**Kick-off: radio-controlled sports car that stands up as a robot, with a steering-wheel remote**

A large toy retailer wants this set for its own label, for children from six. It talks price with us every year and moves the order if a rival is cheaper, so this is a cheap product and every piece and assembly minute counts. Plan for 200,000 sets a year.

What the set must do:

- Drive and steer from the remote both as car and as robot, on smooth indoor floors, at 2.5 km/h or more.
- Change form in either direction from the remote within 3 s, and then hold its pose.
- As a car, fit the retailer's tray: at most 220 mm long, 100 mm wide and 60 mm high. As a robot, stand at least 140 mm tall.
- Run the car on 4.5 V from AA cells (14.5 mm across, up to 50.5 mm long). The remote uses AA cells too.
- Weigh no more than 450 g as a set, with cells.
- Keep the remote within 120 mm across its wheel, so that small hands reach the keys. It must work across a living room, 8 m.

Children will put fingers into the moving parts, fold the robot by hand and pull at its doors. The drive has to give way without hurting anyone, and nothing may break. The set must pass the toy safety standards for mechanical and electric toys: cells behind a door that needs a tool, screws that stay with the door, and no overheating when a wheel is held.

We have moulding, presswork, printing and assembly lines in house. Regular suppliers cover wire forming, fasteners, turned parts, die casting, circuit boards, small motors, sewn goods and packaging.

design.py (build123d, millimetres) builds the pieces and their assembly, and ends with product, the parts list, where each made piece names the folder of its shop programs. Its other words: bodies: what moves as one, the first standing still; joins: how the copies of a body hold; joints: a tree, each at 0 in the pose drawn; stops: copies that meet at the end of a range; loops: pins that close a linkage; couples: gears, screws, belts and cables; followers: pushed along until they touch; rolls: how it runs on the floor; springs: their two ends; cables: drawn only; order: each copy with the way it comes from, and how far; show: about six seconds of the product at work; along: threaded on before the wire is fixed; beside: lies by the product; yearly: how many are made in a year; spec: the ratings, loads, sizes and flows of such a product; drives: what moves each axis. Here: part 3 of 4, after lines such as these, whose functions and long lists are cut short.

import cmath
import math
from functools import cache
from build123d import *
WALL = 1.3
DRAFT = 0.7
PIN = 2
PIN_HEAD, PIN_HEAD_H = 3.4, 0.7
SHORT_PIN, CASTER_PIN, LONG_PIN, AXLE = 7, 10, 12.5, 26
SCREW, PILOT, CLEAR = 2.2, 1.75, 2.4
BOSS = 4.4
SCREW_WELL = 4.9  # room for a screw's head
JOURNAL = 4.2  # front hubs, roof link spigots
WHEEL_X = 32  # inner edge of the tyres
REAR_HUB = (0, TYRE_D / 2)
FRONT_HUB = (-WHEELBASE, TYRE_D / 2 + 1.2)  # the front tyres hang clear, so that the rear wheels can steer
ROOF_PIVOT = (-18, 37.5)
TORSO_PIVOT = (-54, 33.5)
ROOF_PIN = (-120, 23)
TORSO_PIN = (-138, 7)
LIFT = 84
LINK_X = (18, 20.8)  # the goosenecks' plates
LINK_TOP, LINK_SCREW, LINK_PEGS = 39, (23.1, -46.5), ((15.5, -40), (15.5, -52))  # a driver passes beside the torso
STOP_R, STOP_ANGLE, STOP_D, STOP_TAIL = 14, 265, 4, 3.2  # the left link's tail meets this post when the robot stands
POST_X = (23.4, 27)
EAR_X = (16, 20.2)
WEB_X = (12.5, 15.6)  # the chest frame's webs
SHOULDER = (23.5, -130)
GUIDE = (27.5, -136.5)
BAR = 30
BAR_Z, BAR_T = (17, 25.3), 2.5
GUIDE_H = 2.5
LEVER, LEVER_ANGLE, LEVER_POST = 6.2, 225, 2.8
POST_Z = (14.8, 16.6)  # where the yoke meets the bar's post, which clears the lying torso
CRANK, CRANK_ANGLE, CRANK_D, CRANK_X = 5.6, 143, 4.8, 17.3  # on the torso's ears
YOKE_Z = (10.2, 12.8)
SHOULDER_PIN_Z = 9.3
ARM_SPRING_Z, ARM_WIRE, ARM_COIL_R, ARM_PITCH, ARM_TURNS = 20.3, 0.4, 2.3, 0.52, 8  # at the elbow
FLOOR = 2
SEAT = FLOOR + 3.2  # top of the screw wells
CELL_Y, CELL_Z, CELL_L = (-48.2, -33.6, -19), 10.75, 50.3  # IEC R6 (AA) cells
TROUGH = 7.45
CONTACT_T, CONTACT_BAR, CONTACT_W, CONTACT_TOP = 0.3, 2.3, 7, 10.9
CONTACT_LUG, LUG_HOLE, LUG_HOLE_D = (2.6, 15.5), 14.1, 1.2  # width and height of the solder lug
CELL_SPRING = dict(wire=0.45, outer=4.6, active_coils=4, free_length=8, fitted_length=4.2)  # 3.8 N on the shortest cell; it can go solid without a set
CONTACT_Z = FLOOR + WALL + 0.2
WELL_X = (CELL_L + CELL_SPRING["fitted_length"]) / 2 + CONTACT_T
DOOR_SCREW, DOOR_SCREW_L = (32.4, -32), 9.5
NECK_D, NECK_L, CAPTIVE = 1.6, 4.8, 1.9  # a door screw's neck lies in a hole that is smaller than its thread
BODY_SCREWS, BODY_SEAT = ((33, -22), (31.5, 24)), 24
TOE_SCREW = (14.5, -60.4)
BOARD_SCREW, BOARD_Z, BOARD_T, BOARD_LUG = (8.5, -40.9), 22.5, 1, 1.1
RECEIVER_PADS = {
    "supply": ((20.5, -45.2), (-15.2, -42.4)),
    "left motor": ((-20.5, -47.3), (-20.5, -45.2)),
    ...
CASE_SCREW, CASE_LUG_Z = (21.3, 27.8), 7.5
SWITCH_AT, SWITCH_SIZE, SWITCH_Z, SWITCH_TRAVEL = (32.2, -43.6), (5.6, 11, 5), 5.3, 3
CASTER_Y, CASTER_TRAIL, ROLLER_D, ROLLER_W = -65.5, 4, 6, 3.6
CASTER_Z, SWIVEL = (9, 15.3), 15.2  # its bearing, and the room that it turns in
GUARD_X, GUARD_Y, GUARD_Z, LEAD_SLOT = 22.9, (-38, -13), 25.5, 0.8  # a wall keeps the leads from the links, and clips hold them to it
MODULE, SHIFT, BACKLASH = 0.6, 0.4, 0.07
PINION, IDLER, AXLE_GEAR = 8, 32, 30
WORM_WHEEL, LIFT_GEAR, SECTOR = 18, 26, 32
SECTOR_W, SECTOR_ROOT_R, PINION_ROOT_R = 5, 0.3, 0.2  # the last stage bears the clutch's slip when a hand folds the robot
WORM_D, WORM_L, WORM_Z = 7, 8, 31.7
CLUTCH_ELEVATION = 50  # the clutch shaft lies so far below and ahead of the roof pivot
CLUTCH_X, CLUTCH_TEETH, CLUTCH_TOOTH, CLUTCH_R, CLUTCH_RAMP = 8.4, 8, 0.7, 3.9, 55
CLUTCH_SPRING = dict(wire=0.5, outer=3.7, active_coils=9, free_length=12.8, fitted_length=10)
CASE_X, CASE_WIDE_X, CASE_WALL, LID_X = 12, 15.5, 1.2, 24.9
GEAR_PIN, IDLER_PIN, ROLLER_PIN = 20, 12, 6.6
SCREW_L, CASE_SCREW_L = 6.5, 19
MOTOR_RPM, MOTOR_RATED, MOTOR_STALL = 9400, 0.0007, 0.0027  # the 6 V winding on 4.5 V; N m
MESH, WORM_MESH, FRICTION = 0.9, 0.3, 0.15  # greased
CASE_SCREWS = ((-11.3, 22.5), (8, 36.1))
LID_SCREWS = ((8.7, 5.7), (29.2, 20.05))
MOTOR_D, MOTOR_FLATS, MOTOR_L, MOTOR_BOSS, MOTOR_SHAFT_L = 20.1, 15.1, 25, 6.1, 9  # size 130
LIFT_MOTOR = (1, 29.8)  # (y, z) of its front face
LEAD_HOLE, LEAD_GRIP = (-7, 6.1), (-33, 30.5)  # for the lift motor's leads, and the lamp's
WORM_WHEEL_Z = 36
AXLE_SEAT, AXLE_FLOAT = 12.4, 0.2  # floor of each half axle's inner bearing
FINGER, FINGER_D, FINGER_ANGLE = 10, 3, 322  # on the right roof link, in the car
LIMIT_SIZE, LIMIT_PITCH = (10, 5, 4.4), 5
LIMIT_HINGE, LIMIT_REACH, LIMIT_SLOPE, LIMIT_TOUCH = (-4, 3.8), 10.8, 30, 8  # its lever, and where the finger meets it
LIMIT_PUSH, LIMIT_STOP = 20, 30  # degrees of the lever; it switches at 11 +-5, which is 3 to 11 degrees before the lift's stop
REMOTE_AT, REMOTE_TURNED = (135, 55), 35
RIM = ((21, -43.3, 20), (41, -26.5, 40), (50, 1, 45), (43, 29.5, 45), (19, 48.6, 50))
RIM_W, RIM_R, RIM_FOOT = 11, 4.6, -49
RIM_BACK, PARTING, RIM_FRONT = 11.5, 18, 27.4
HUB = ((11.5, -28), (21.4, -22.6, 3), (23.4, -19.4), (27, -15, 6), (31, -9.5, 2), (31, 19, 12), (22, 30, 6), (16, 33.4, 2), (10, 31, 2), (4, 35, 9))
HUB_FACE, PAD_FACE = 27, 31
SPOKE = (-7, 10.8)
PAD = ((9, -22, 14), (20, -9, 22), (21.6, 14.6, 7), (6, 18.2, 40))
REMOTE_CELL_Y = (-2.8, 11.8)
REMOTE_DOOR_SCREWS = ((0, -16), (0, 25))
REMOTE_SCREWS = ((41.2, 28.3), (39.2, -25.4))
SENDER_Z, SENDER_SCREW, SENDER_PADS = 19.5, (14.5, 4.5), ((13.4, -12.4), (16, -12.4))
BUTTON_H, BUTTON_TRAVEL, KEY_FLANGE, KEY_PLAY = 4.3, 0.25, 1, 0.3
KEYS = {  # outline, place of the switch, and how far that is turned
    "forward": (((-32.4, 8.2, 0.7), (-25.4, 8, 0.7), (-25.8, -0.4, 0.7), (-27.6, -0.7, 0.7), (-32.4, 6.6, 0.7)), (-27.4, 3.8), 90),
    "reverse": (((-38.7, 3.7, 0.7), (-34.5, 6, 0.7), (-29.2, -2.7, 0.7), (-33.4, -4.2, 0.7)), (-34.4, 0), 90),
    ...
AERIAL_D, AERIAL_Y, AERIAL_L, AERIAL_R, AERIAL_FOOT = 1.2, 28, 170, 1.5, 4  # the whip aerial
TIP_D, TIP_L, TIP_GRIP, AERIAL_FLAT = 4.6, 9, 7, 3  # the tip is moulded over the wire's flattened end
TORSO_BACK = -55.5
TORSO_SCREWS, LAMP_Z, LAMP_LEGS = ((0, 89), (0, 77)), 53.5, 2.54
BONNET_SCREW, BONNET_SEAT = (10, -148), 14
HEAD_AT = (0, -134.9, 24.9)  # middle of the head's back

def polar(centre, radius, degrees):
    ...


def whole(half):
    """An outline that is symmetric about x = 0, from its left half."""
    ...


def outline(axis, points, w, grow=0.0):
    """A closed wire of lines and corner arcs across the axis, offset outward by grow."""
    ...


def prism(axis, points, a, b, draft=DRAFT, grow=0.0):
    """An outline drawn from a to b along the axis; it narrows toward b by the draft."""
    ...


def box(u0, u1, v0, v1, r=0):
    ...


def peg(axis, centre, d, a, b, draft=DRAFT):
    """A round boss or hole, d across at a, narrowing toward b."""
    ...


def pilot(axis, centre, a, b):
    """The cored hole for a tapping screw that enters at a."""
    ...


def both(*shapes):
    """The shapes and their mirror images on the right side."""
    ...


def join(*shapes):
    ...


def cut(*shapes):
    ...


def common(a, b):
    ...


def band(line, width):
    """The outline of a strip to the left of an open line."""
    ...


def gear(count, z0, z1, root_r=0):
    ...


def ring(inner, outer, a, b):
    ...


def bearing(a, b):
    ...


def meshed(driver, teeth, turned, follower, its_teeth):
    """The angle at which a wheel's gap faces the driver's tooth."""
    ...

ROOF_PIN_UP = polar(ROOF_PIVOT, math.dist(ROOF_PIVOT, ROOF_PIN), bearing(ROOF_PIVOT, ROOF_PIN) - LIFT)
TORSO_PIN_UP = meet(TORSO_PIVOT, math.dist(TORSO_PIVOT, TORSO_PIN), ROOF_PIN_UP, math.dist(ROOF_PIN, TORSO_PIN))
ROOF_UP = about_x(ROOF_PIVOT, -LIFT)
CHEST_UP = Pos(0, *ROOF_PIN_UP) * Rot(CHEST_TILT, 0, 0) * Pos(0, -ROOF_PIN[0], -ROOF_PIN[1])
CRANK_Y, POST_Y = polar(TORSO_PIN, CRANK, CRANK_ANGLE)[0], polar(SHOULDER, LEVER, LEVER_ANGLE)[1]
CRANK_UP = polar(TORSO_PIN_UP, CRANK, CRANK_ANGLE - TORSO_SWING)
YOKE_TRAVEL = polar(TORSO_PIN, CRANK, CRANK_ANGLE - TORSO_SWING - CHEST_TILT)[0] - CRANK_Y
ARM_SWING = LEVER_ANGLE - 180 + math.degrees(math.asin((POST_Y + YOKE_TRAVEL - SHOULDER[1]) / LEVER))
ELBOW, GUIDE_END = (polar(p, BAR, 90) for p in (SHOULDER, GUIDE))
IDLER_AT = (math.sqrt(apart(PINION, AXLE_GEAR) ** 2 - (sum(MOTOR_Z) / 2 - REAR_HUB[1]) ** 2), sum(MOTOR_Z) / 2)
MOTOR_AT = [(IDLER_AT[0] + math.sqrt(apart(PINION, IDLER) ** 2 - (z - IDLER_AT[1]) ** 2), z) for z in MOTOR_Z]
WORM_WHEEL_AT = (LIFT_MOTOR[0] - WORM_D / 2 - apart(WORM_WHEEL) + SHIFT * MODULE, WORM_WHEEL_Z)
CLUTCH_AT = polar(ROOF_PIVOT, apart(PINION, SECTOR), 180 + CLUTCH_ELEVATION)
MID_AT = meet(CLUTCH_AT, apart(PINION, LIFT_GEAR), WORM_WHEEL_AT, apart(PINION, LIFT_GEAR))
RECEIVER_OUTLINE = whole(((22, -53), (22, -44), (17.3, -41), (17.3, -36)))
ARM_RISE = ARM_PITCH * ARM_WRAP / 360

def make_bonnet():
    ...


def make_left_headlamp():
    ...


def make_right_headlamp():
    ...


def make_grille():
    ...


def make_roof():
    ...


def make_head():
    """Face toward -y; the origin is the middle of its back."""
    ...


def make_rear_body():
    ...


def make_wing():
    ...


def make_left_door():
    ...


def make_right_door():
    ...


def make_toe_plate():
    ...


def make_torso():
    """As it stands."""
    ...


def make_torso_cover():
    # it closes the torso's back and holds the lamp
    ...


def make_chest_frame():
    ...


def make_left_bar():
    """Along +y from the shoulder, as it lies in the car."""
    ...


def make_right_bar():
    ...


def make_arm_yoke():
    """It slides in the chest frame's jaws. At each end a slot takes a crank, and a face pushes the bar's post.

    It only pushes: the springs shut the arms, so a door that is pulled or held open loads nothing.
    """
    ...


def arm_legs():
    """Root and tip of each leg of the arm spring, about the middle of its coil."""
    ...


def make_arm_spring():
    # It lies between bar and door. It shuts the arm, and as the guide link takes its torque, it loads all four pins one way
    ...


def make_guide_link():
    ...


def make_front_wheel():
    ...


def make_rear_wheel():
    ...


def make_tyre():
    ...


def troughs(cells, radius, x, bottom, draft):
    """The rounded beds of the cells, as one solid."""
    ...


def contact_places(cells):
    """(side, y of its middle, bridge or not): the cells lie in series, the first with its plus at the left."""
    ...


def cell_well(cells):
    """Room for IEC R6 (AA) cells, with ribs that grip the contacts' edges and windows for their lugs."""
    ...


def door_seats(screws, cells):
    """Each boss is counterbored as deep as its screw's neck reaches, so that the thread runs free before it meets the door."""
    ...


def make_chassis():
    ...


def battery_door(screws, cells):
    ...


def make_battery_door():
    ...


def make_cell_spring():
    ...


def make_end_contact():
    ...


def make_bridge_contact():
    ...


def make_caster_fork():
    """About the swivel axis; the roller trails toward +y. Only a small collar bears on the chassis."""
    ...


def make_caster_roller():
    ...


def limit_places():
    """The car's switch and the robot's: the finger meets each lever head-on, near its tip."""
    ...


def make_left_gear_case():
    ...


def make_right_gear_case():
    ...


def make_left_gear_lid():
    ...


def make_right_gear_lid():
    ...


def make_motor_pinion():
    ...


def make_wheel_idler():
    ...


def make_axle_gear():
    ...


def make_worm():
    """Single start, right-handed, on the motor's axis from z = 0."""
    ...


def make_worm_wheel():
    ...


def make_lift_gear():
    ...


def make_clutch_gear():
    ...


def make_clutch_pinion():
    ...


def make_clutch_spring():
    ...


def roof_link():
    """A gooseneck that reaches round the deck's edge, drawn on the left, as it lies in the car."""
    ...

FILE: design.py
def link_bore():
    return peg("x", ROOF_PIVOT, JOURNAL + 0.3, CASE_X, LINK_X[1] + 0.1)


def make_left_roof_link():
    first = 180 + CLUTCH_ELEVATION - 17
    tail = STOP_ANGLE + LIFT + math.degrees(math.asin((STOP_D + STOP_TAIL + 0.02) / 2 / STOP_R))
    face = LINK_X[0] - SECTOR_W
    wedge = prism("x", (ROOF_PIVOT, *(polar(ROOF_PIVOT, 13, first + k * (LIFT + 31) / 3) for k in range(4))), LINK_X[0] + 1, face - 1)
    teeth = gear(SECTOR, face, LINK_X[0], SECTOR_ROOT_R).cut(peg("z", (0, 0), 13.8, face, LINK_X[0] - 1.2)).moved(on_shaft(ROOF_PIVOT, 180 + CLUTCH_ELEVATION))
    with BuildPart() as link:
        join(roof_link(), common(teeth, wedge), prism("x", band([polar(p, STOP_TAIL / 2, tail - 90) for p in (ROOF_PIVOT, polar(ROOF_PIVOT, STOP_R + 1, tail))], STOP_TAIL), *LINK_X, 0))
        cut(link_bore())
    return link.part


def make_right_roof_link():
    """Its finger works one limit switch at each end of the lift."""
    tip = polar(ROOF_PIVOT, FINGER, FINGER_ANGLE)
    with BuildPart() as link:
        join(roof_link(), peg("x", tip, FINGER_D + 0.08, LINK_X[1], CASE_X + 0.8, 0.55))
        join(prism("x", band([polar(p, 1.3, FINGER_ANGLE - 90) for p in (ROOF_PIVOT, tip)], 2.6), *LINK_X, 0))
        cut(link_bore())
    return mirror(link.part, Plane.YZ)


def on_shaft(at, turned=0, side=1):
    """Lays a gear's z along x (or -x) on that shaft, with a tooth at that angle from +y."""
    return Plane((0, *at), x_dir=(0, *polar((0, 0), 1, turned)), z_dir=(side, 0, 0)).location


def headed_pin(length):
    """The head bears on z = 0; the knurled tip points to -z."""
    with BuildPart() as pin:
        Cylinder(PIN / 2, length, align=(Align.CENTER, Align.CENTER, Align.MAX))
        Cylinder(PIN_HEAD / 2, PIN_HEAD_H, align=(Align.CENTER, Align.CENTER, Align.MIN))
        chamfer(pin.edges().group_by(Axis.Z)[0] + pin.edges().group_by(Axis.Z)[-1], 0.25)
    return pin.part


def make_short_pin():
    return headed_pin(SHORT_PIN)


def make_caster_pin():
    return headed_pin(CASTER_PIN)


def make_long_pin():
    return headed_pin(LONG_PIN)


def plain_pin(length):
    with BuildPart() as pin:
        Cylinder(PIN / 2, length, align=(Align.CENTER, Align.CENTER, Align.MIN))
        chamfer(pin.edges().filter_by(GeomType.CIRCLE), 0.2)
    return pin.part


def make_half_axle():
    return plain_pin(AXLE)


def make_gear_pin():
    return plain_pin(GEAR_PIN)


def make_idler_pin():
    return plain_pin(IDLER_PIN)


def make_roller_pin():
    return plain_pin(ROLLER_PIN)


def make_receiver_board():
    with BuildPart() as board:
        with BuildSketch():
            Polygon(*RECEIVER_OUTLINE, align=None)
            with Locations(*whole((BOARD_SCREW,))):
                Circle(CLEAR / 2, mode=Mode.SUBTRACT)
        extrude(amount=BOARD_T, dir=(0, 0, 1))
    return board.part


# ---------------------------------------------------------------- bought parts


def tapping_screw(length, head=4.2, high=1.8):
    with BuildPart() as screw:
        with BuildSketch(Plane.XZ):
            Polygon((0, -length), (0.2, -length), (SCREW / 2, 1.76 - length), (SCREW / 2, 0), (head / 2, 0), (head / 2, 0.5), (2.1, 0.55), (2.05, 1.05), (1.4, high), (0, high), align=None)
        revolve(axis=Axis.Z)
        with BuildSketch(Plane.XY.offset(high)):  # cross recess
            Rectangle(2.2, 0.5)
            Rectangle(0.5, 2.2)
        extrude(amount=-0.9, mode=Mode.SUBTRACT)
    return screw.part


def make_screw():
    return tapping_screw(SCREW_L)


def make_case_screw():
    return tapping_screw(CASE_SCREW_L)


def make_door_screw():
    with BuildPart() as screw:
        join(tapping_screw(DOOR_SCREW_L))
        cut(ring(NECK_D, SCREW + 1, -NECK_L, 0))
    return screw.part


def make_collar_screw():
    return tapping_screw(SCREW_L, 5.5)


def make_motor():
    """Size 130, of the kind with a like boss at each end and no shaft behind; the front lies on z = 0, the flats face y."""
    with BuildPart() as motor:
        for inset, top, length in ((0, 0, MOTOR_L - 5), (1, 5 - MOTOR_L, 5)):  # can and end cap
            with BuildSketch(Plane.XY.offset(top)):
                Circle((MOTOR_D - inset) / 2)
                Rectangle(MOTOR_D + 1, MOTOR_FLATS - inset, mode=Mode.INTERSECT)
            extrude(amount=-length)
        fillet(motor.faces().sort_by(Axis.Z)[-1].edges(), 0.9)
        join(peg("z", (0, 0), MOTOR_BOSS, -MOTOR_L - 1.5, 1.6, 0))
        tag = band(((6.4, -MOTOR_L), (6.4, -MOTOR_L - 1.3), (8.4, -MOTOR_L - 1.3)), 0.4)
        join(*both(prism("y", tag, -1, 1, 0)))  # the terminals, 3 long, are bent outward
        cut(peg("z", (0, 0), PIN + 0.04, -2.6, 2, 0))
    return motor.part


def make_motor_shaft():
    with BuildPart() as shaft:
        join(plain_pin(MOTOR_SHAFT_L + 2.5).moved(Pos(0, 0, -2.5)))
    return shaft.part


def make_cell():
    with BuildPart() as cell:
        Cylinder(7.15, CELL_L - 1.2, align=(Align.CENTER, Align.CENTER, Align.MIN))
        chamfer(cell.edges().filter_by(GeomType.CIRCLE), 0.4)
        Cylinder(2.55, CELL_L, align=(Align.CENTER, Align.CENTER, Align.MIN))
    return cell.part


def make_limit_switch():
    """It lies on z = 0, the origin between its holes, the lever toward +y."""
    long, high, thick = LIMIT_SIZE
    with BuildPart() as switch:
        with Locations((0, high / 2 - 1.5, thick / 2)):
            Box(long, high, thick)
        chamfer(switch.edges().filter_by(Axis.Z), 0.4)
        cut(*both(peg("z", (LIMIT_PITCH / 2, 0), 2, 0, thick, 0)), peg("z", LIMIT_HINGE, 1.3, thick / 2 - 1.7, thick / 2 + 1.7, 0))
        with Locations(*[(x, -3, thick / 2) for x in (-LIMIT_PITCH / 2, LIMIT_PITCH / 2)]):
            Box(0.5, 3, 1.2)
    return switch.part


def make_limit_lever():
    """Along x from its hinge."""
    with BuildPart() as lever:
        Cylinder(0.6, 3.2)
        Box(LIMIT_REACH, 0.3, 3.2, align=(Align.MIN, Align.CENTER, Align.CENTER))
    return lever.part


def make_power_switch():
    """Its face lies on z = 0, with the lever below and the terminals above."""
    wide, long, high = SWITCH_SIZE
    with BuildPart() as switch:
        Box(wide, long, high, align=(Align.CENTER, Align.CENTER, Align.MIN))
        cut(prism("z", box(-1.25, 1.25, -1.5 - SWITCH_TRAVEL / 2, 1.5 + SWITCH_TRAVEL / 2), 0, 2.5, 0))
        with Locations(*[(0, y, high + 1.2) for y in (-SWITCH_TRAVEL, 0, SWITCH_TRAVEL)]):
            Box(1.4, 0.4, 2.4)
    return switch.part


def make_power_lever():
    with BuildPart() as lever:
        join(prism("z", box(-1.2, 1.2, -1.5, 1.5), 2.45, -3.2, 0))
    return lever.part


def make_lamp():
    with BuildPart() as led:
        join(peg("z", (0, 0), 3.8, 0, 1, 0), peg("z", (0, 0), 3, 1, 5.16, 0))
        fillet(led.edges().group_by(Axis.Z)[-1], 1.45)
        join(prism("z", box(-1.5, 1.5, -0.25, 0.25), 0, -4, 0))
    return led.part


# ---------------------------------------------------------------- remote


def rim_half(face, inset):
    """Half of the rim, from the parting to that face, less inset all round."""
    path = outline("z", whole(RIM), PARTING)
    y, way = RIM[0][1], math.copysign(1, face - PARTING)
    half, top = RIM_W / 2 - inset, face - way * inset
    section = ((y - half, PARTING), (y - half + 0.2, top, RIM_R - inset), (y + half - 0.2, top, RIM_R - inset), (y + half, PARTING))
    parts = []
    for edge in path.edges():
        start, along = edge @ 0, edge % 0
        place = Pos(start.X, start.Y) * Rot(0, 0, bearing((0, 0), (along.X, along.Y))) * Pos(0, -y)
        parts.append(Face(outline("x", section, 0)).moved(place))
        parts[-1] = Solid.extrude(parts[-1], edge @ 1 - start) if edge.geom_type == GeomType.LINE else Solid.revolve(parts[-1], math.degrees(edge.length / edge.radius), Axis(edge.arc_center, along.cross(edge % 0.5)))
    return parts[0].fuse(*parts[1:], glue=True)


def hub_half(face, spoke_face, inset):
    """Hub and three spokes, from the parting to these faces, less inset all round."""
    way = math.copysign(1, face - PARTING)
    reach = RIM[2][0] - 4
    hub = prism("z", whole(HUB), PARTING, face - way * inset, 1, -inset)
    across = prism("z", box(-reach, reach, *SPOKE), PARTING, spoke_face - way * inset, 1.5, -inset)
    lower = prism("z", whole(((12.6, RIM[0][1]), (11, -24))), PARTING, spoke_face - way * (inset + 1.5), 1.5, -inset)
    return hub, across, lower


def remote_half(rim_face, face, spoke_face):
    """What both shells share: rim, hub, spokes, foot, finger rests and the aerial's sleeve."""
    way = math.copysign(1, face - PARTING)
    join(rim_half(rim_face, 0), *hub_half(face, spoke_face, 0))
    join(prism("z", box(-17, 17, RIM_FOOT, RIM_FOOT + 1.4), PARTING, PARTING + way * 5.5, 0.55))
    join(*both(*(peg("z", at, 4, PARTING, PARTING + way * 4.5, 8) for at in ((19.6, 41), (39.4, 20.6)))))
    for y, up, lean in ((SPOKE[0], -1, 1.6), (SPOKE[1], 1, 0.8)):  # the spokes blend into the rim
        web = ((37.5, y - up), (37.5, y), (42, y, 3), (42 - lean, y + 4.6 * up), (43.5, y + 4.6 * up), (43.5, y - up))
        join(*both(prism("z", web, PARTING, PARTING + way * (abs(rim_face - PARTING) - 3), 1, 0.03)))
    join(common(peg("y", (0, PARTING), 3.8, HUB[-1][1] - 1.5, RIM[-1][1] - 4.5, 0), prism("z", box(-3, 3, 30, 50), PARTING, face, 0)))


def remote_room(rim_face, face, spoke_face):
    return [rim_half(rim_face, WALL), *hub_half(face, spoke_face, WALL)]


def aerial_way():
    return peg("y", (0, PARTING), AERIAL_D + 0.1, HUB[-1][1] - 4, RIM[-1][1] + 8, 0)


def key_places():
    """(name, how far the key is turned about the middle)."""
    return [(name, 0) for name in KEYS] + [("lift", 180)]


def make_remote_front():
    dials = whole(((21, 13, 2), (24, 18, 5), (19.4, 27), (21, 30, 1), (16, 31.8, 1), (9.6, 29.6, 1), (4, 33.4, 8)))
    with BuildPart() as front:
        remote_half(RIM_FRONT, HUB_FACE, HUB_FACE - 0.02)
        join(prism("z", dials, HUB_FACE - 0.5, HUB_FACE + 0.4, 0), prism("z", whole(PAD), HUB_FACE - 0.1, PAD_FACE, 35))
        join(peg("z", (0, 0), 25.4, PAD_FACE - 0.1, PAD_FACE + 0.7, 30))
        for at, d in (((-23.2, -13.6), 3.8), ((-18.2, -18.8), 5.6)):  # blind keys
            join(peg("z", at, d, HUB_FACE - 0.1, HUB_FACE + 0.9, 15))
        cut(*remote_room(RIM_FRONT, HUB_FACE, HUB_FACE - 0.02), prism("z", whole(PAD), HUB_FACE - WALL - 0.1, PAD_FACE - WALL, 35, -0.7))
        # seams of the mock leather
        for at, turned in (((28.6, 41.4), 52), ((48, -1.6), 0), ((29.6, -35.8), -50)):
            seam = prism("z", box(-6.4 * bool(turned), 8, -0.25, 0.25), PARTING + 3, RIM_FRONT + 1, 0).moved(Pos(at) * Rot(0, 0, turned))
            cut(*both(seam.cut(rim_half(RIM_FRONT, 0.3))))
        along = prism("z", whole(RIM), PARTING + 3, RIM_FRONT + 1, 0, 0.25).cut(prism("z", whole(RIM), PARTING + 3, RIM_FRONT + 1, 0, -0.25))
        cut(*both(common(along, prism("z", ((30, -1.6), (55, -1.6), (55, 45), (33, 47), (24, 35.5)), PARTING, PAD_FACE, 0)).cut(rim_half(RIM_FRONT, 0.25))))
        cut(*both(prism("z", box(38.6, 46.5, -1.85, -1.35), HUB_FACE - 0.3, RIM_FRONT, 0)))
        for at in whole(REMOTE_SCREWS):
            join(peg("z", at, BOSS + 0.3, RIM_FRONT - WALL + 0.5, PARTING))
            cut(pilot("z", at, PARTING, PARTING + 6.5))
        join(*both(peg("z", SENDER_SCREW, BOSS + 0.3, PAD_FACE - WALL + 0.3, SENDER_Z + BOARD_T)))
        cut(*both(pilot("z", SENDER_SCREW, SENDER_Z + BOARD_T, SENDER_Z + 8)), aerial_way())
        cut(*(prism("z", KEYS[name][0], HUB_FACE - WALL - 0.1, PAD_FACE + 1, 0, 0.2).moved(Rot(0, 0, turned)) for name, turned in key_places()))
    return front.part


def make_remote_back():
    spoke_back = RIM_BACK + 0.5
    with BuildPart() as back:
        remote_half(RIM_BACK, FLOOR, spoke_back)
        cut(*remote_room(RIM_BACK, FLOOR, spoke_back), aerial_way())
        join(troughs(REMOTE_CELL_Y, TROUGH + 1.2, WELL_X + 1.3, FLOOR + 0.5, DRAFT))
        door_seats(REMOTE_DOOR_SCREWS, REMOTE_CELL_Y)
        cell_well(REMOTE_CELL_Y)
        for at in whole(REMOTE_SCREWS):
            join(common(peg("z", at, SCREW_WELL + 2.4, RIM_BACK, PARTING), rim_half(RIM_BACK, WALL / 2)))
            cut(peg("z", at, SCREW_WELL + 0.2, RIM_BACK, PARTING - WALL), peg("z", at, CLEAR, RIM_BACK, PARTING, 0))
    return back.part


def make_remote_door():
    return battery_door(REMOTE_DOOR_SCREWS, REMOTE_CELL_Y)


def key(name, face):
    """A cap whose flange lies under the face, with a stem down to its switch."""
    shape, switch, _ = KEYS[name]
    under_face, button = face - WALL - KEY_PLAY, SENDER_Z + BOARD_T + BUTTON_H
    foot = max(under_face - KEY_FLANGE, button)
    with BuildPart() as cap:
        join(prism("z", shape, foot, under_face, 0, 0.55), prism("z", shape, under_face, face + 1.6, 1))
        cap_top = cap.faces().sort_by(Axis.Z)[-1]
        fillet(cap_top.edges(), 0.5)
        if foot > button:
            cut(prism("z", [(x, y, max(r, 1.3)) for x, y, r in shape], foot, face + 0.2, 1, -1))
            join(peg("z", switch, 3.2, face + 0.3, button))
    return cap.part


def make_forward_key():
    return key("forward", HUB_FACE)


def make_reverse_key():
    return key("reverse", HUB_FACE)


def make_left_key():
    return key("left", HUB_FACE)


def make_right_key():
    return key("right", HUB_FACE)


def make_lift_key():
    return key("lift", PAD_FACE)

def sender_outline():
    return whole(((20, -14), (25, -5.5), (39, -5.5), (39, 9.3), (28.6, 9.3), (26, 14), (18, 26), (5, AERIAL_Y + 2.6)))


def make_sender_board():
    with BuildPart() as board:
        with BuildSketch():
            Polygon(*sender_outline(), align=None)
            with Locations(*whole((SENDER_SCREW,))):
                Circle(CLEAR / 2, mode=Mode.SUBTRACT)
            with Locations((0, AERIAL_Y)):
                Circle(AERIAL_D / 2 + 0.1, mode=Mode.SUBTRACT)
        extrude(amount=BOARD_T, dir=(0, 0, 1))
    return board.part


def make_aerial():
    """Along y on z = 0; its foot rises through the board."""
    flat = AERIAL_L - AERIAL_FLAT
    neck, thick, wide = flat - 1.2 * AERIAL_D, 0.4 * AERIAL_D, 1.96 * AERIAL_D
    with BuildPart() as wire:
        with BuildLine(Plane.YZ) as path:
            FilletPolyline((neck, 0), (0, 0), (0, AERIAL_FOOT), radius=AERIAL_R)
        with BuildSketch(Plane.XZ.offset(-neck)):
            Circle(AERIAL_D / 2)
        sweep(path=path.line)
        with BuildSketch(Plane.XZ.offset(-neck)):
            RectangleRounded(AERIAL_D + 0.02, AERIAL_D + 0.02, AERIAL_D / 2)
        with BuildSketch(Plane.XZ.offset(-flat)):
            RectangleRounded(wide, thick, 0.02)
        loft(ruled=True)
        extrude(wire.faces().sort_by(Axis.Y)[-1], AERIAL_FLAT)
    return wire.part


def make_aerial_tip():
    """As it sits on the aerial."""
    foot = AERIAL_L - TIP_GRIP
    with BuildPart() as tip:
        join(peg("y", (0, 0), TIP_D, foot, foot + TIP_L, 2))
        fillet(tip.edges().group_by(Axis.Y)[-1], 1.5)
        cut(make_aerial())
    return tip.part


def make_push_switch():
    with BuildPart() as switch:
        Box(6, 6, 3.5, align=(Align.CENTER, Align.CENTER, Align.MIN))
        cut(peg("z", (0, 0), 3.7, 2.2, 4, 0))
        for y in (-2.25, 2.25):
            join(*both(prism("y", ((2.7, 1), (2.7, 1.3), (3.7, 1.3), (3.7, 0.3), (4.5, 0.3), (4.5, 0), (3.4, 0), (3.4, 1)), y - 0.35, y + 0.35, 0)))
    return switch.part


def make_push_button():
    with BuildPart() as button:
        join(peg("z", (0, 0), 3.5, 2.2 + BUTTON_TRAVEL, BUTTON_H, 0))
        chamfer(button.edges().group_by(Axis.Z)[-1], 0.15)
    return button.part


# ---------------------------------------------------------------- where the pieces stand

SIDES = (1, -1)  # left, right
FLIP = Rot(180, 0, 0)
REMOTE = Pos(*REMOTE_AT, -RIM_FOOT) * Rot(0, 0, REMOTE_TURNED) * Rot(90, 0, 0) * Pos(0, 0, -PARTING)
CASTER = Pos(0, CASTER_Y)
ARMS = [CHEST_UP * Pos(s * BAR * math.sin(math.radians(ARM_SWING)), BAR * (math.cos(math.radians(ARM_SWING)) - 1)) for s in SIDES]
BARS, GUIDES = ([CHEST_UP * Pos(s * x, y) * Rot(0, 0, -s * ARM_SWING) for s in SIDES] for x, y in (SHOULDER, GUIDE))
YOKE = CHEST_UP * Pos(0, YOKE_TRAVEL)

IDLER_TURNED = meshed(REAR_HUB, AXLE_GEAR, 0, IDLER_AT, PINION)
CLUTCH_TURNED = meshed(ROOF_PIVOT, SECTOR, 180 + CLUTCH_ELEVATION - LIFT, CLUTCH_AT, PINION)
MID_TURNED = meshed(CLUTCH_AT, LIFT_GEAR, CLUTCH_TURNED, MID_AT, PINION)
WORM_WHEEL_TURNED = meshed(MID_AT, LIFT_GEAR, MID_TURNED, WORM_WHEEL_AT, PINION)
WORM_TURNED = 270 - WORM_WHEEL * WORM_WHEEL_TURNED - 360 * (WORM_WHEEL_Z - WORM_Z) / (math.pi * MODULE)
WHEEL_RATIO = IDLER * AXLE_GEAR / PINION**2
LIFT_RATIO = WORM_WHEEL * LIFT_GEAR**2 * SECTOR / PINION**3


def along_x(at, x, side=1, turned=0):
    return on_shaft(at, turned, side) * Pos(0, 0, x)


def from_below(places, z, frame=Location()):
    return [frame * Pos(*at, z) * FLIP for at in whole(places)]


def contacts(bridges):
    wells = ((Location(), CELL_Y), (REMOTE, REMOTE_CELL_Y))
    return [frame * Plane((s * WELL_X, y, CONTACT_Z), x_dir=(0, -s, 0), z_dir=(-s, 0, 0)).location for frame, cells in wells for s, y, bridge in contact_places(cells) if bridge == bridges]


MOTORS = [*(along_x(at, CASE_WIDE_X - CASE_WALL, s) for at, s in zip(MOTOR_AT, SIDES)), Pos(0, *LIFT_MOTOR)]
WHEELS = [*(along_x(REAR_HUB, WHEEL_X, s) for s in SIDES), *(arm * along_x(FRONT_HUB, WHEEL_X, s) for arm, s in zip(ARMS, SIDES))]
CELL_SPRINGS = [frame * along_x((y, CELL_Z), CONTACT_T - WELL_X, (-1) ** k) for frame, cells in ((Location(), CELL_Y), (REMOTE, REMOTE_CELL_Y)) for k, y in enumerate(cells)]
CELLS = [place * Pos(0, 0, CELL_SPRING["fitted_length"]) for place in CELL_SPRINGS]
LIMITS = limit_places()
LIMIT_LEVERS = [place * Pos(*LIMIT_HINGE, LIMIT_SIZE[2] / 2) * Rot(0, 0, LIMIT_SLOPE - push) for place, push in zip(LIMITS, (0, LIMIT_PUSH))]
ARM_SPRINGS = [arm * Pos(s * ELBOW[0], ELBOW[1], ARM_SPRING_Z + (ARM_RISE + ARM_WIRE) / 2 + 0.01) * Rot(0, 90 - 90 * s, 0) for arm, s in zip(ARMS, SIDES)]
BUTTONS = [REMOTE * Rot(0, 0, turned) * Pos(*KEYS[name][1], SENDER_Z + BOARD_T) * Rot(0, 0, KEYS[name][2]) for name, turned in key_places()]
SCREWS = {
    "toe": from_below((TOE_SCREW,), SEAT - WALL),
    "body": from_below(BODY_SCREWS, BODY_SEAT - WALL),
    "board": [Pos(*at, BOARD_Z + BOARD_T) for at in whole((BOARD_SCREW,))],
    "gearbox": [Pos(*at, CASE_LUG_Z + 1.5) for at in whole((CASE_SCREW,))],
    "lid 1": [along_x(at, CASE_WIDE_X + 1.2) for at in LID_SCREWS],
    "lid 2": [along_x(at, CASE_WIDE_X + 1.2, -1) for at in LID_SCREWS],
    "roof": from_below((LINK_SCREW,), LINK_TOP - 2, ROOF_UP),
    "bonnet": from_below((BONNET_SCREW,), BONNET_SEAT - 1.5, CHEST_UP),
    "torso": [Pos(x, TORSO_BACK + 1.4, z) * Rot(-90, 0, 0) for x, z in TORSO_SCREWS],
    "sender": from_below((SENDER_SCREW,), SENDER_Z, REMOTE),
    "remote": from_below(REMOTE_SCREWS, PARTING - WALL, REMOTE),
}
SHORT_PINS = {
    "ankle": [along_x(TORSO_PIVOT, POST_X[1] + 0.15, s) for s in SIDES],
    "neck": [CHEST_UP * along_x(ROOF_PIN, WEB_X[1] - 0.05, s) for s in SIDES],
    "guide": [place * Pos(0, 0, BAR_Z[0] + GUIDE_H + 0.1) for place in GUIDES],
    "guide end": [place * Pos(0, BAR, BAR_Z[0] + GUIDE_H + 0.1) for place in GUIDES],
}
LONG_PINS = [*(CHEST_UP * along_x(TORSO_PIN, EAR_X[1] + 0.1, s) for s in SIDES), *(place * Pos(0, BAR, BAR_Z[1] + 1.92) for place in BARS)]  # waist, elbows
GEAR_PINS = [  # the lift's three shafts; the shoulders take the same pin
    *(along_x(at, x, -1) for at, x in ((WORM_WHEEL_AT, -11.1), (MID_AT, -11.1), (CLUTCH_AT, -CASE_X))),
    *(place * Pos(0, 0, SHOULDER_PIN_Z) for place in BARS),
]
DOOR_SCREWS = from_below((DOOR_SCREW,), SEAT - WALL) + from_below(REMOTE_DOOR_SCREWS, SEAT - WALL, REMOTE)

if __name__ == "__main__":
    screw, collar_screw, short_pin, long_pin = make_screw(), make_collar_screw(), make_short_pin(), make_long_pin()
    tyre, motor, motor_shaft, cell, gear_pin, guide_link = make_tyre(), make_motor(), make_motor_shaft(), make_cell(), make_gear_pin(), make_guide_link()
    assembly = Compound(children=[
        Location() * make_chassis(),  # Chassis-1
        Location() * make_battery_door(),  # Battery door-1
        *[place * make_end_contact() for place in contacts(False)],  # End contact
        *[place * make_bridge_contact() for place in contacts(True)],  # Bridge contact
        *[place * make_cell_spring() for place in CELL_SPRINGS],  # Cell spring
        *[place * cell for place in CELLS],  # Cell
        Pos(*SWITCH_AT, SWITCH_Z) * make_power_switch(),  # Power switch-1
        Pos(*SWITCH_AT, SWITCH_Z) * Pos(0, SWITCH_TRAVEL / 2) * make_power_lever(),  # Power lever-1
        Pos(0, 0, BOARD_Z) * make_receiver_board(),  # Receiver board-1
        CASTER * make_caster_fork(),  # Caster fork-1
        CASTER * on_shaft((CASTER_TRAIL, ROLLER_D / 2)) * make_caster_roller(),  # Caster roller-1
        CASTER * along_x((CASTER_TRAIL, ROLLER_D / 2), -ROLLER_PIN / 2) * make_roller_pin(),  # Roller pin-1
        CASTER * Pos(0, 0, CASTER_Z[1] + 0.1) * make_caster_pin(),  # Caster pin-1
        Location() * make_left_gear_case(),  # Left gear case-1
        Location() * make_right_gear_case(),  # Right gear case-1
        Location() * make_left_gear_lid(),  # Left gear lid-1
        Location() * make_right_gear_lid(),  # Right gear lid-1
        *[place * motor for place in MOTORS],  # Motor
        *[place * motor_shaft for place in MOTORS],  # Motor shaft
        *[on_shaft(at, meshed(IDLER_AT, IDLER, IDLER_TURNED, at, PINION), s) * make_motor_pinion() for at, s in zip(MOTOR_AT, SIDES)],  # Motor pinion
        *[on_shaft(IDLER_AT, IDLER_TURNED, s) * make_wheel_idler() for s in SIDES],  # Wheel idler
        *[along_x(IDLER_AT, 12.6, s) * make_idler_pin() for s in SIDES],  # Idler pin
        *[on_shaft(REAR_HUB, 0, s) * make_axle_gear() for s in SIDES],  # Axle gear
        *[along_x(REAR_HUB, AXLE_SEAT + AXLE_FLOAT, s) * make_half_axle() for s in SIDES],  # Half axle
        *[place * make_rear_wheel() for place in WHEELS[:2]],  # Rear wheel
        *[place * make_front_wheel() for place in WHEELS[2:]],  # Front wheel
        *[place * tyre for place in WHEELS],  # Tyre
        Pos(0, LIFT_MOTOR[0], WORM_Z) * Rot(0, 0, WORM_TURNED) * make_worm(),  # Worm-1
        on_shaft(WORM_WHEEL_AT, WORM_WHEEL_TURNED) * make_worm_wheel(),  # Worm wheel-1
        on_shaft(MID_AT, MID_TURNED) * make_lift_gear(),  # Lift gear-1
        on_shaft(CLUTCH_AT, CLUTCH_TURNED) * make_clutch_gear(),  # Clutch gear-1
        on_shaft(CLUTCH_AT, CLUTCH_TURNED) * make_clutch_pinion(),  # Clutch pinion-1
        along_x(CLUTCH_AT, CLUTCH_X - 2.8 - CLUTCH_SPRING["fitted_length"]) * make_clutch_spring(),  # Clutch spring-1
        *[place * gear_pin for place in GEAR_PINS],  # Gear pin
        *[place * make_limit_switch() for place in LIMITS],  # Limit switch
        *[place * make_limit_lever() for place in LIMIT_LEVERS],  # Limit lever
        Location() * make_toe_plate(),  # Toe plate-1
        Location() * make_rear_body(),  # Rear body-1
        Location() * make_wing(),  # Wing-1
        ROOF_UP * make_left_roof_link(),  # Left roof link-1
        ROOF_UP * make_right_roof_link(),  # Right roof link-1
        ROOF_UP * make_roof(),  # Roof-1
        ROOF_UP * Pos(HEAD_AT) * Rot(90, 0, 0) * make_head(),  # Head-1
        Location() * make_torso(),  # Torso-1
        Location() * make_torso_cover(),  # Torso cover-1
        Pos(0, TORSO_BACK + 3, LAMP_Z) * Rot(90, 0, 0) * make_lamp(),  # Lamp-1
        CHEST_UP * make_chest_frame(),  # Chest frame-1
        CHEST_UP * make_bonnet(),  # Bonnet-1
        CHEST_UP * make_grille(),  # Grille-1
        CHEST_UP * make_left_headlamp(),  # Left headlamp-1
        CHEST_UP * make_right_headlamp(),  # Right headlamp-1
        BARS[0] * make_left_bar(),  # Left bar-1
        BARS[1] * make_right_bar(),  # Right bar-1
        *[place * guide_link for place in GUIDES],  # Guide link
        YOKE * make_arm_yoke(),  # Arm yoke-1
        *[place * make_arm_spring() for place in ARM_SPRINGS],  # Arm spring
        ARMS[0] * make_left_door(),  # Left door-1
        ARMS[1] * make_right_door(),  # Right door-1
        *[place * short_pin for places in SHORT_PINS.values() for place in places],  # Short pin
        *[place * long_pin for place in LONG_PINS],  # Long pin
        *[place * screw for places in SCREWS.values() for place in places],  # Screw
        *[along_x(at, CASE_X, -1) * make_case_screw() for at in CASE_SCREWS],  # Case screw
        *[place * Pos(0, 0, 0.05) * FLIP * collar_screw for place in WHEELS[2:]],  # Collar screw
        *[place * make_door_screw() for place in DOOR_SCREWS],  # Door screw
        REMOTE * make_remote_front(),  # Remote front-1
        REMOTE * make_remote_back(),  # Remote back-1
        REMOTE * make_remote_door(),  # Remote door-1
        REMOTE * Pos(0, 0, SENDER_Z) * make_sender_board(),  # Sender board-1
        *[place * make_push_switch() for place in BUTTONS],  # Push switch
        *[place * make_push_button() for place in BUTTONS],  # Push button
        REMOTE * make_forward_key(),  # Forward key-1
        REMOTE * make_reverse_key(),  # Reverse key-1
        REMOTE * make_left_key(),  # Left key-1
        REMOTE * make_right_key(),  # Right key-1
        *[REMOTE * Rot(0, 0, turned) * make_lift_key() for turned in (0, 180)],  # Lift key
        REMOTE * Pos(0, AERIAL_Y, PARTING) * make_aerial(),  # Aerial-1
        REMOTE * Pos(0, AERIAL_Y, PARTING) * make_aerial_tip(),  # Aerial tip-1
    ])


# ---------------------------------------------------------------- product

X, Y, Z, DOWN = (1, 0, 0), (0, 1, 0), (0, 0, 1), (0, 0, -1)
RED, BLACK, GREY, WHITE = "#e0170f plastic", "#161618 plastic", "#c4c6c8 plastic", "#ecebe4 plastic"
MOTOR_UNIT = "toy motor size 130, 6 V winding, 12500 rpm, terminals bent flat"
LIMIT_UNIT = "lever detector switch 10 x 5 x 4.4, holes 5 apart, normally open, 0.1 A, makes at 11 +-5 of its 30 degrees, solder pins"
PUSH_UNIT = "tactile switch 6 x 6 x 4.3, surface mount, 1.6 N"
POWER_UNIT = "slide switch SPDT 11 x 5.6, 3 A 12 V, solder lugs"
KEY_NAMES = ("Forward key-1", "Reverse key-1", "Left key-1", "Right key-1", "Lift key-1", "Lift key-2")
SPRUNG = ("Bridge contact-1", "Bridge contact-2", "End contact-2", "Bridge contact-3", "End contact-4")  # at the cells' minus ends
HANDS = ((1, "left", "Left"), (2, "right", "Right"))


def point(place, *at):
    return list((place * Pos(*at, *[0] * (3 - len(at)))).position)


def heading(place, way):
    return list((place * Pos(way)).position - place.position)


def minus(way):
    return [-v for v in way]


def numbered(piece, places, *roles):
    every = [role for role, copies in places.items() for _ in copies]
    return [f"{piece}-{k + 1}" for k, role in enumerate(every) if role in roles]


def screws(*roles):
    return numbered("Screw", SCREWS, *roles)


def pins(*roles):
    return numbered("Short pin", SHORT_PINS, *roles)


def made(material, finish, *names, **more):
    return {name: {"folder": name.lower().replace(" ", "_"), "material": material, "finish": finish, **more} for name in names}


def hinge(name, on, moves, at, axis, **more):
    return {"name": name, "type": "hinge", "on": on, "moves": moves, "at": list(at), "axis": list(axis), **more}


def slide(name, on, moves, at, axis, span, **more):
    return {**hinge(name, on, moves, at, axis, **more), "type": "slide", "range": span}


def put(copies, way=None, travel=30):
    return {"put": [copies] if isinstance(copies, str) else list(copies), **({"from": list(way), "travel": travel} if way else {})}


def group(name, *steps):
    return {"group": name, "steps": list(steps)}


UP, OUTWARD = heading(CHEST_UP, Z), {1: X, 2: minus(X)}
FACING = heading(REMOTE, Z)

bodies = {
    "base": ["Chassis-1"],
    "roof": ["Roof-1", "Head-1", "Left roof link-1", "Right roof link-1", *screws("roof"), *pins("neck")],
    "torso": ["Torso-1", "Torso cover-1", "Lamp-1", *screws("torso"), *pins("ankle")],
    "chest": ["Chest frame-1", "Bonnet-1", "Grille-1", "Left headlamp-1", "Right headlamp-1", "Long pin-1", "Long pin-2", "Gear pin-4", "Gear pin-5", *screws("bonnet"), *pins("guide")],
    "yoke": ["Arm yoke-1"],
    "clutch": ["Clutch pinion-1", "Clutch gear-1", "Gear pin-3"],
    "lift gear": ["Lift gear-1"],
    "worm wheel": ["Worm wheel-1"],
    "lift rotor": ["Motor shaft-3", "Worm-1"],
    "caster": ["Caster fork-1", "Roller pin-1", "Caster pin-1"],
    "roller": ["Caster roller-1"],
    "power lever": ["Power lever-1"],
    "car lever": ["Limit lever-1"],
    "robot lever": ["Limit lever-2"],
    **{f"key {k + 1}": [name, f"Push button-{k + 1}"] for k, name in enumerate(KEY_NAMES)},  # a key only rests on its button
}
joints = [
    hinge("lift", "base", "roof", (0, *ROOF_PIVOT), X, range=[0, LIFT]),
    hinge("chest", "roof", "chest", (0, *ROOF_PIN_UP), X),
    hinge("torso", "base", "torso", (0, *TORSO_PIVOT), X),
    {**hinge("yoke", "chest", "yoke", point(YOKE, 0, POST_Y, YOKE_Z[0]), heading(CHEST_UP, Y)), "type": "slide", "range": [-YOKE_TRAVEL, 0]},
    hinge("clutch", "base", "clutch", (0, *CLUTCH_AT), X),
    hinge("lift gear", "base", "lift gear", (0, *MID_AT), X),
    hinge("worm wheel", "base", "worm wheel", (0, *WORM_WHEEL_AT), X),
    hinge("lift rotor", "base", "lift rotor", (0, *LIFT_MOTOR), Z),
    hinge("caster", "base", "caster", (0, CASTER_Y, CASTER_Z[0]), Z),
    hinge("roller", "caster", "roller", (0, CASTER_Y + CASTER_TRAIL, ROLLER_D / 2), X),
    slide("power", "base", "power lever", (*SWITCH_AT, SWITCH_Z), minus(Y), [0, SWITCH_TRAVEL], holds_by=["Power switch-1", "Power lever-1"]),
    hinge("car limit", "base", "car lever", point(LIMIT_LEVERS[0]), minus(X), range=[0, LIMIT_STOP]),
    hinge("robot limit", "base", "robot lever", point(LIMIT_LEVERS[1]), X, range=[-LIMIT_PUSH, LIMIT_STOP - LIMIT_PUSH]),
    *(slide(f"key {k + 1}", "base", f"key {k + 1}", point(place, 0, 0, BUTTON_H), minus(FACING), [0, BUTTON_TRAVEL], holds_by="hand") for k, place in enumerate(BUTTONS)),
]
stops = [
    {"joint": "lift", "at": 0, "between": ["Left roof link-1", "Left gear case-1"]},
    {"joint": "lift", "at": LIFT, "between": ["Roof-1", "Chassis-1"]},
]
loops = [
    {"between": ["torso", "chest"], "at": [0, *TORSO_PIN_UP], "axis": X},
    {"between": ["yoke", "torso"], "type": "slot", "at": [CRANK_X + 1.5, *CRANK_UP], "axis": X, "along": UP},
]
couples = [
    {"follows": "clutch", "drive": "lift", "ratio": -SECTOR / PINION, "between": ["Clutch pinion-1", "Left roof link-1"]},
    {"follows": "lift gear", "drive": "clutch", "ratio": -LIFT_GEAR / PINION, "between": ["Lift gear-1", "Clutch gear-1"]},
    {"follows": "worm wheel", "drive": "lift gear", "ratio": -LIFT_GEAR / PINION, "between": ["Worm wheel-1", "Lift gear-1"]},
    {"follows": "lift rotor", "drive": "worm wheel", "ratio": -WORM_WHEEL, "between": ["Worm-1", "Worm wheel-1"]},
]
followers = [
    {"joint": "car limit", "between": ["Limit lever-1", "Right roof link-1"], "toward": -1},
    {"joint": "robot limit", "between": ["Limit lever-2", "Right roof link-1"], "toward": -1},
]
springs = [{"copy": "Clutch spring-1", "from": ["base", [CLUTCH_X - 2.8 - CLUTCH_SPRING["fitted_length"], *CLUTCH_AT]], "to": ["clutch", [CLUTCH_X - 2.8, *CLUTCH_AT]]}]

# Weight and arm springs ask 0.08 N m of the lift at most. Its motor would stall at 0.45, but the clutch slips at twice the need.
clutch_coil = CLUTCH_SPRING["outer"] - CLUTCH_SPRING["wire"]
clutch_force = 79000 * CLUTCH_SPRING["wire"] ** 4 / (8 * clutch_coil**3 * CLUTCH_SPRING["active_coils"]) * (CLUTCH_SPRING["free_length"] - CLUTCH_SPRING["fitted_length"])
clutch_slip = clutch_force * CLUTCH_R / 1000 * math.tan(math.radians(CLUTCH_RAMP) + math.atan(FRICTION)) * SECTOR / PINION * MESH
lift_gain, wheel_gain = LIFT_RATIO * WORM_MESH * MESH**3, WHEEL_RATIO * MESH**2
drives = [{"joint": "lift", "by": ["Motor-3", "Motor shaft-3"], "rated": round(MOTOR_RATED * lift_gain, 3), "peak": round(clutch_slip, 3), "speed": round(0.8 * 6 * MOTOR_RPM / LIFT_RATIO)}]
# Steel pins are knurled where they are pressed in, contacts are barbed, and tyres are stretched on.
joins = [
    ["Worm-1", "Motor shaft-3", "press"], ["Gear pin-1", "Left gear case-1", "press"], ["Gear pin-2", "Left gear case-1", "press"], ["Gear pin-3", "Clutch pinion-1", "press"],
    ["Limit switch-1", "Right gear case-1", "glue"], ["Limit switch-2", "Right gear case-1", "glue"], ["Power switch-1", "Chassis-1", "press"], ["Roller pin-1", "Caster fork-1", "press"],
    ["Caster pin-1", "Caster fork-1", "press"], ["Wing-1", "Rear body-1", "glue"], ["Head-1", "Roof-1", "glue"], ["Lamp-1", "Torso cover-1", "glue"],
    *([name, "Bonnet-1", "glue"] for name in ("Grille-1", "Left headlamp-1", "Right headlamp-1")),
    *([name, "Chassis-1", "press"] for name in ("End contact-1", "End contact-2", "Bridge contact-1", "Bridge contact-2")),
    *([name, "Remote back-1", "press"] for name in ("End contact-3", "End contact-4", "Bridge contact-3")),
    *([f"Cell spring-{k + 1}", name, "solder"] for k, name in enumerate(SPRUNG)),
    *([f"Push switch-{k + 1}", "Sender board-1", "solder"] for k in range(len(BUTTONS))),
    ["Aerial-1", "Sender board-1", "solder"], ["Aerial tip-1", "Aerial-1", "overmould"],
    *([pin, holder, "press"] for role, holder in (("ankle", "Torso-1"), ("neck", "Roof-1"), ("guide", "Chest frame-1")) for pin in pins(role)),
]

for (n, side, Side), s in zip(HANDS, SIDES):
    bar, door, guide_pin, opening = f"{Side} bar-1", f"{Side} door-1", pins("guide end")[n - 1], [-s * v for v in UP]
    bodies |= {
        f"{side} bar": [bar],
        f"{side} guide": [f"Guide link-{n}"],
        f"{side} door": [door, f"Long pin-{n + 2}", guide_pin],
        f"{side} front wheel": [f"Front wheel-{n}", f"Tyre-{n + 2}", f"Collar screw-{n}"],
        f"{side} wheel": [f"Rear wheel-{n}", f"Tyre-{n}", f"Half axle-{n}", f"Axle gear-{n}"],
        f"{side} idler": [f"Wheel idler-{n}"],
        f"{side} rotor": [f"Motor shaft-{n}", f"Motor pinion-{n}"],
    }
    joints += [
        hinge(f"{side} shoulder", "chest", f"{side} bar", point(BARS[n - 1], 0, 0, BAR_Z[0]), opening),
        hinge(f"{side} elbow", f"{side} bar", f"{side} door", point(BARS[n - 1], 0, BAR, BAR_Z[0]), opening),
        hinge(f"{side} guide", "chest", f"{side} guide", point(GUIDES[n - 1], 0, 0, BAR_Z[0]), opening),
        hinge(f"{side} front wheel", f"{side} door", f"{side} front wheel", point(WHEELS[n + 1]), X),
        hinge(f"{side} wheel", "base", f"{side} wheel", point(WHEELS[n - 1]), X),
        hinge(f"{side} idler", "base", f"{side} idler", (s * CASE_WIDE_X, *IDLER_AT), X),
        hinge(f"{side} rotor", "base", f"{side} rotor", point(MOTORS[n - 1]), X),
    ]
    post_x, post_y = polar((0, 0), LEVER, LEVER_ANGLE)
    loops += [  # the arm spring keeps the bar's post on the yoke's face, along which it runs as in a slot
        {"between": [f"{side} guide", f"{side} door"], "at": point(GUIDES[n - 1], 0, BAR, BAR_Z[0]), "axis": UP},
        {"between": ["yoke", f"{side} bar"], "type": "slot", "at": point(BARS[n - 1], s * post_x, post_y, sum(POST_Z) / 2), "axis": UP, "along": X},
    ]
    (_, door_leg), (_, bar_leg) = arm_legs()
    springs.append({"copy": f"Arm spring-{n}", "from": [f"{side} door", point(ARM_SPRINGS[n - 1], *door_leg)], "to": [f"{side} bar", point(ARM_SPRINGS[n - 1], *bar_leg)]})
    couples += [
        {"follows": f"{side} idler", "drive": f"{side} wheel", "ratio": -AXLE_GEAR / PINION, "between": [f"Wheel idler-{n}", f"Axle gear-{n}"]},
        {"follows": f"{side} rotor", "drive": f"{side} idler", "ratio": -IDLER / PINION, "between": [f"Motor pinion-{n}", f"Wheel idler-{n}"]},
    ]
    drives.append({"joint": f"{side} wheel", "by": [f"Motor-{n}", f"Motor shaft-{n}"], "rated": round(MOTOR_RATED * wheel_gain, 4), "peak": round(MOTOR_STALL * wheel_gain, 3), "speed": round(0.8 * 6 * MOTOR_RPM / WHEEL_RATIO)})
    joins += [
        [f"Motor pinion-{n}", f"Motor shaft-{n}", "press"], [f"Idler pin-{n}", f"{Side} gear case-1", "press"], [f"Axle gear-{n}", f"Half axle-{n}", "press"], [f"Rear wheel-{n}", f"Half axle-{n}", "press"],
        [f"Tyre-{n}", f"Rear wheel-{n}", "press"], [f"Tyre-{n + 2}", f"Front wheel-{n}", "press"], [f"Long pin-{n}", "Chest frame-1", "press"], [f"Long pin-{n + 2}", door, "press"], [guide_pin, door, "press"],
        [f"Gear pin-{n + 3}", "Chest frame-1", "press"],
    ]


def wheel_train(n, Side):
    way = OUTWARD[n]
    return [
        put(f"Idler pin-{n}", way), put(f"Wheel idler-{n}", way), put(f"@axle {n}", way), put(f"{Side} gear lid-1", way),
        put(screws(f"lid {n}"), way),
    ]


def arm(n, side, Side):
    """The spring's legs straddle the bar. This slides in between the lugs as if shut, while the door's rib winds the spring; then it is swung out and pinned."""
    elbow = point(BARS[n - 1], 0, BAR)
    return [
        group(f"{side} bar", put(f"{Side} bar-1"), put(f"Arm spring-{n}", UP, 10)),
        group(
            f"{side} arm",
            put(f"{Side} door-1"), put(f"@front wheel {n}", OUTWARD[n], 15), put(f"Collar screw-{n}", minus(OUTWARD[n]), 15),
            {"put": [f"@{side} bar"], "turn": {"at": elbow, "axis": UP, "angle": SIDES[n - 1] * ARM_SWING}, "path": [heading(CHEST_UP, (0, 8, 0)), [-20 * SIDES[n - 1], 0, 0]]},
            put(f"Long pin-{n + 2}", UP, 15),
        ),
    ]


def each_side(names):
    return [put(name, OUTWARD[n], 15) for n, name in zip((1, 2), names)]


order = [
    group("lift motor", put(["Motor-3", "Motor shaft-3"]), put("Worm-1", Z, 12)),
    *(group(f"wheel motor {n}", put([f"Motor-{n}", f"Motor shaft-{n}"]), put(f"Motor pinion-{n}", OUTWARD[n], 12)) for n in (1, 2)),
    group("clutch", put("Clutch pinion-1"), *(put(copy, minus(X), 25) for copy in ("Gear pin-3", "Clutch gear-1", "Clutch spring-1"))),
    *(group(f"axle {n}", put(f"Half axle-{n}"), put(f"Axle gear-{n}", minus(OUTWARD[n]), 15)) for n in (1, 2)),
    group(
        "gearbox",
        put("Left gear case-1"), put(["Gear pin-1", "Gear pin-2"], minus(X)),
        *(put(copy, minus(X), 45) for copy in ("@clutch", "Lift gear-1", "Worm wheel-1", "@lift motor", "@wheel motor 1", "@wheel motor 2", "Right gear case-1")),
        put(["Case screw-1", "Case screw-2"], minus(X)),
        *(step for n, _, Side in HANDS for step in wheel_train(n, Side)),
        *(put([f"Limit switch-{n}", f"Limit lever-{n}"], minus(X)) for n in (1, 2)),
        *each_side(("Left roof link-1", "Right roof link-1")),
    ),
    group("caster", put("Caster fork-1"), put("Caster roller-1", DOWN, 10), put("Roller pin-1", minus(X), 10)),
    *(group(f"rear wheel {n}", put(f"Rear wheel-{n}"), put(f"Tyre-{n}", minus(OUTWARD[n]), 15)) for n in (1, 2)),
    *(group(f"front wheel {n}", put(f"Front wheel-{n}"), put(f"Tyre-{n + 2}", minus(OUTWARD[n]), 15)) for n in (1, 2)),
    *(step for hand in HANDS for step in arm(*hand)),
    *(group(f"sprung {k + 1}", put(name), put(f"Cell spring-{k + 1}", heading(CELL_SPRINGS[k], Z), 10)) for k, name in enumerate(SPRUNG)),
    group("torso", put("Torso cover-1"), put("Lamp-1", Y, 10), put("Torso-1", minus(Y)), put(screws("torso"), Y, 15)),
    group("roof", put("Roof-1"), put("Head-1", heading(ROOF_UP, DOWN), 15)),
    group("bonnet", put("Bonnet-1"), put(["Grille-1", "Left headlamp-1", "Right headlamp-1"], heading(CHEST_UP, minus(Y)), 20)),
    group("chest", put("Chest frame-1"), put("Arm yoke-1", heading(CHEST_UP, Y), 25), put(["Gear pin-4", "Gear pin-5"], UP, 20)),
    group(
        "trunk",
        put("@torso"), put("@chest", UP, 30), *(put(f"Long pin-{n}", OUTWARD[n], 30) for n in (1, 2)),
        *(put(copies, UP, 30) for copies in ("@left arm", "@right arm", ["Guide link-1", "Guide link-2"], pins("guide", "guide end"))),
        put("@bonnet", UP, 40), put(screws("bonnet"), minus(UP), 20),
    ),
    group("aerial", put("Aerial-1"), put("Aerial tip-1", Z, 12)),
    group("sender", put("Sender board-1"), *(put([f"Push switch-{k + 1}", f"Push button-{k + 1}"], FACING, 10) for k in range(len(BUTTONS))), put("@aerial", minus(FACING), 10)),
    group("remote back", put("Remote back-1"), *(put(copy, minus(FACING), 25) for copy in ("End contact-3", "@sprung 4", "@sprung 5"))),
    group(
        "remote",
        put("Remote front-1"), *(put(copies, minus(FACING)) for copies in (KEY_NAMES, "@sender", screws("sender"), "@remote back", screws("remote"), "Cell-4", "Cell-5", "Remote door-1", ["Door screw-3", "Door screw-4"])),
    ),
    put("Chassis-1"),
    *(put(copy, DOWN, 25) for copy in ("End contact-1", "@sprung 1", "@sprung 2", "@sprung 3")),
    put(["Power switch-1", "Power lever-1"], Z, 40),
    put("@caster", DOWN, 20), put("Caster pin-1", Z),
    put("@gearbox", Z, 50), put(screws("gearbox"), Z, 50),
    {"put": ["Receiver board-1"], "path": [[0, 0, 0.2], [0, -45, 0]]}, put(screws("board"), Z),
    put("@trunk", Z, 20), *each_side(pins("ankle")),
    {"put": ["Rear body-1"], "path": [[0, 4.5, 0], [0, 0, 14], [0, 20, 0], [0, 0, 50]]}, put(screws("body"), DOWN), put("Wing-1", Z, 40),
    *each_side(("@rear wheel 1", "@rear wheel 2")),  # both at once, so that the presses oppose each other
    put("@roof", heading(ROOF_UP, Z), 70), put(screws("roof"), heading(ROOF_UP, DOWN), 10), *each_side(pins("neck")),
    {"put": ["Toe plate-1"], "path": [[0, 0, 0.3], [0, -50, 0]]}, put(screws("toe"), DOWN, 15),
    *(put(f"Cell-{n}", DOWN, 20) for n in (1, 2, 3)), put("Battery door-1", DOWN, 10), put(["Door screw-1", "Door screw-2"], DOWN, 15),
    put("@remote", X, 50),
]


def lead(d, colour, start, leaving, via, end, arriving, frame=Location(), on_torso=0):
    """A stranded lead, soldered at both ends; its first points may lie on the torso."""
    at = [Vector(p) for p in (start, *via, end)]
    ways = [Vector(leaving), *((b - a).normalized() + (c - b).normalized() for a, b, c in zip(at, at[1:], at[2:])), Vector(arriving)]
    through = [["torso" if k < on_torso else "base", point(frame, *p), heading(frame, way.normalized())] for k, (p, way) in enumerate(zip(at, ways))]
    return {"d": d, "finish": colour if colour == "steel" else f"{colour} plastic", "through": through}


def pad(name, k):
    return (*RECEIVER_PADS[name][k], BOARD_Z + BOARD_T / 2)


def lug(k, frame=Location()):
    return point(frame.inverse() * contacts(False)[k], 0, LUG_HOLE, CONTACT_T / 2)


def clipped(side, z):
    """A lead's way forward along the guard, through both clips."""
    return [(side * (GUARD_X + LEAD_SLOT / 2), y, z) for y in (GUARD_Y[1] + 1, *CELL_Y[:0:-1], GUARD_Y[0] - 1)]


def motor_tag(k, side):
    return point(MOTORS[k], side * 7.4, 0, -MOTOR_L - 1.1)


def limit_tag(k, x):
    return point(LIMITS[k], x * LIMIT_PITCH / 2, -4, LIMIT_SIZE[2] / 2)


def switch_tag(y):
    return SWITCH_AT[0], SWITCH_AT[1] + y, SWITCH_Z + SWITCH_SIZE[2] + 2


def lamp_lead(colour, k, grip_x, slack):
    x, (grip_y, grip_z) = SIDES[k] * LAMP_LEGS / 2, LEAD_GRIP
    bow = ((x - 4.5, -45, slack[2]), (x - 2, -39, slack[2]))  # it gives the length that the lying torso takes
    via = (*bow, slack, *((grip_x, grip_y, grip_z + rise) for rise in (2.5, 0, -2)))
    down_the_back = ((x, TORSO_BACK + 5.6, 48), (x, TORSO_BACK + 4.8, 43), (x, TORSO_PIVOT[0] + 1.5, 37.5))
    return lead(0.6, colour, (x, TORSO_BACK + 5.6, LAMP_Z), DOWN, (*down_the_back, (x, -50, 34.5), *via), pad("lamp", k), DOWN, on_torso=4)
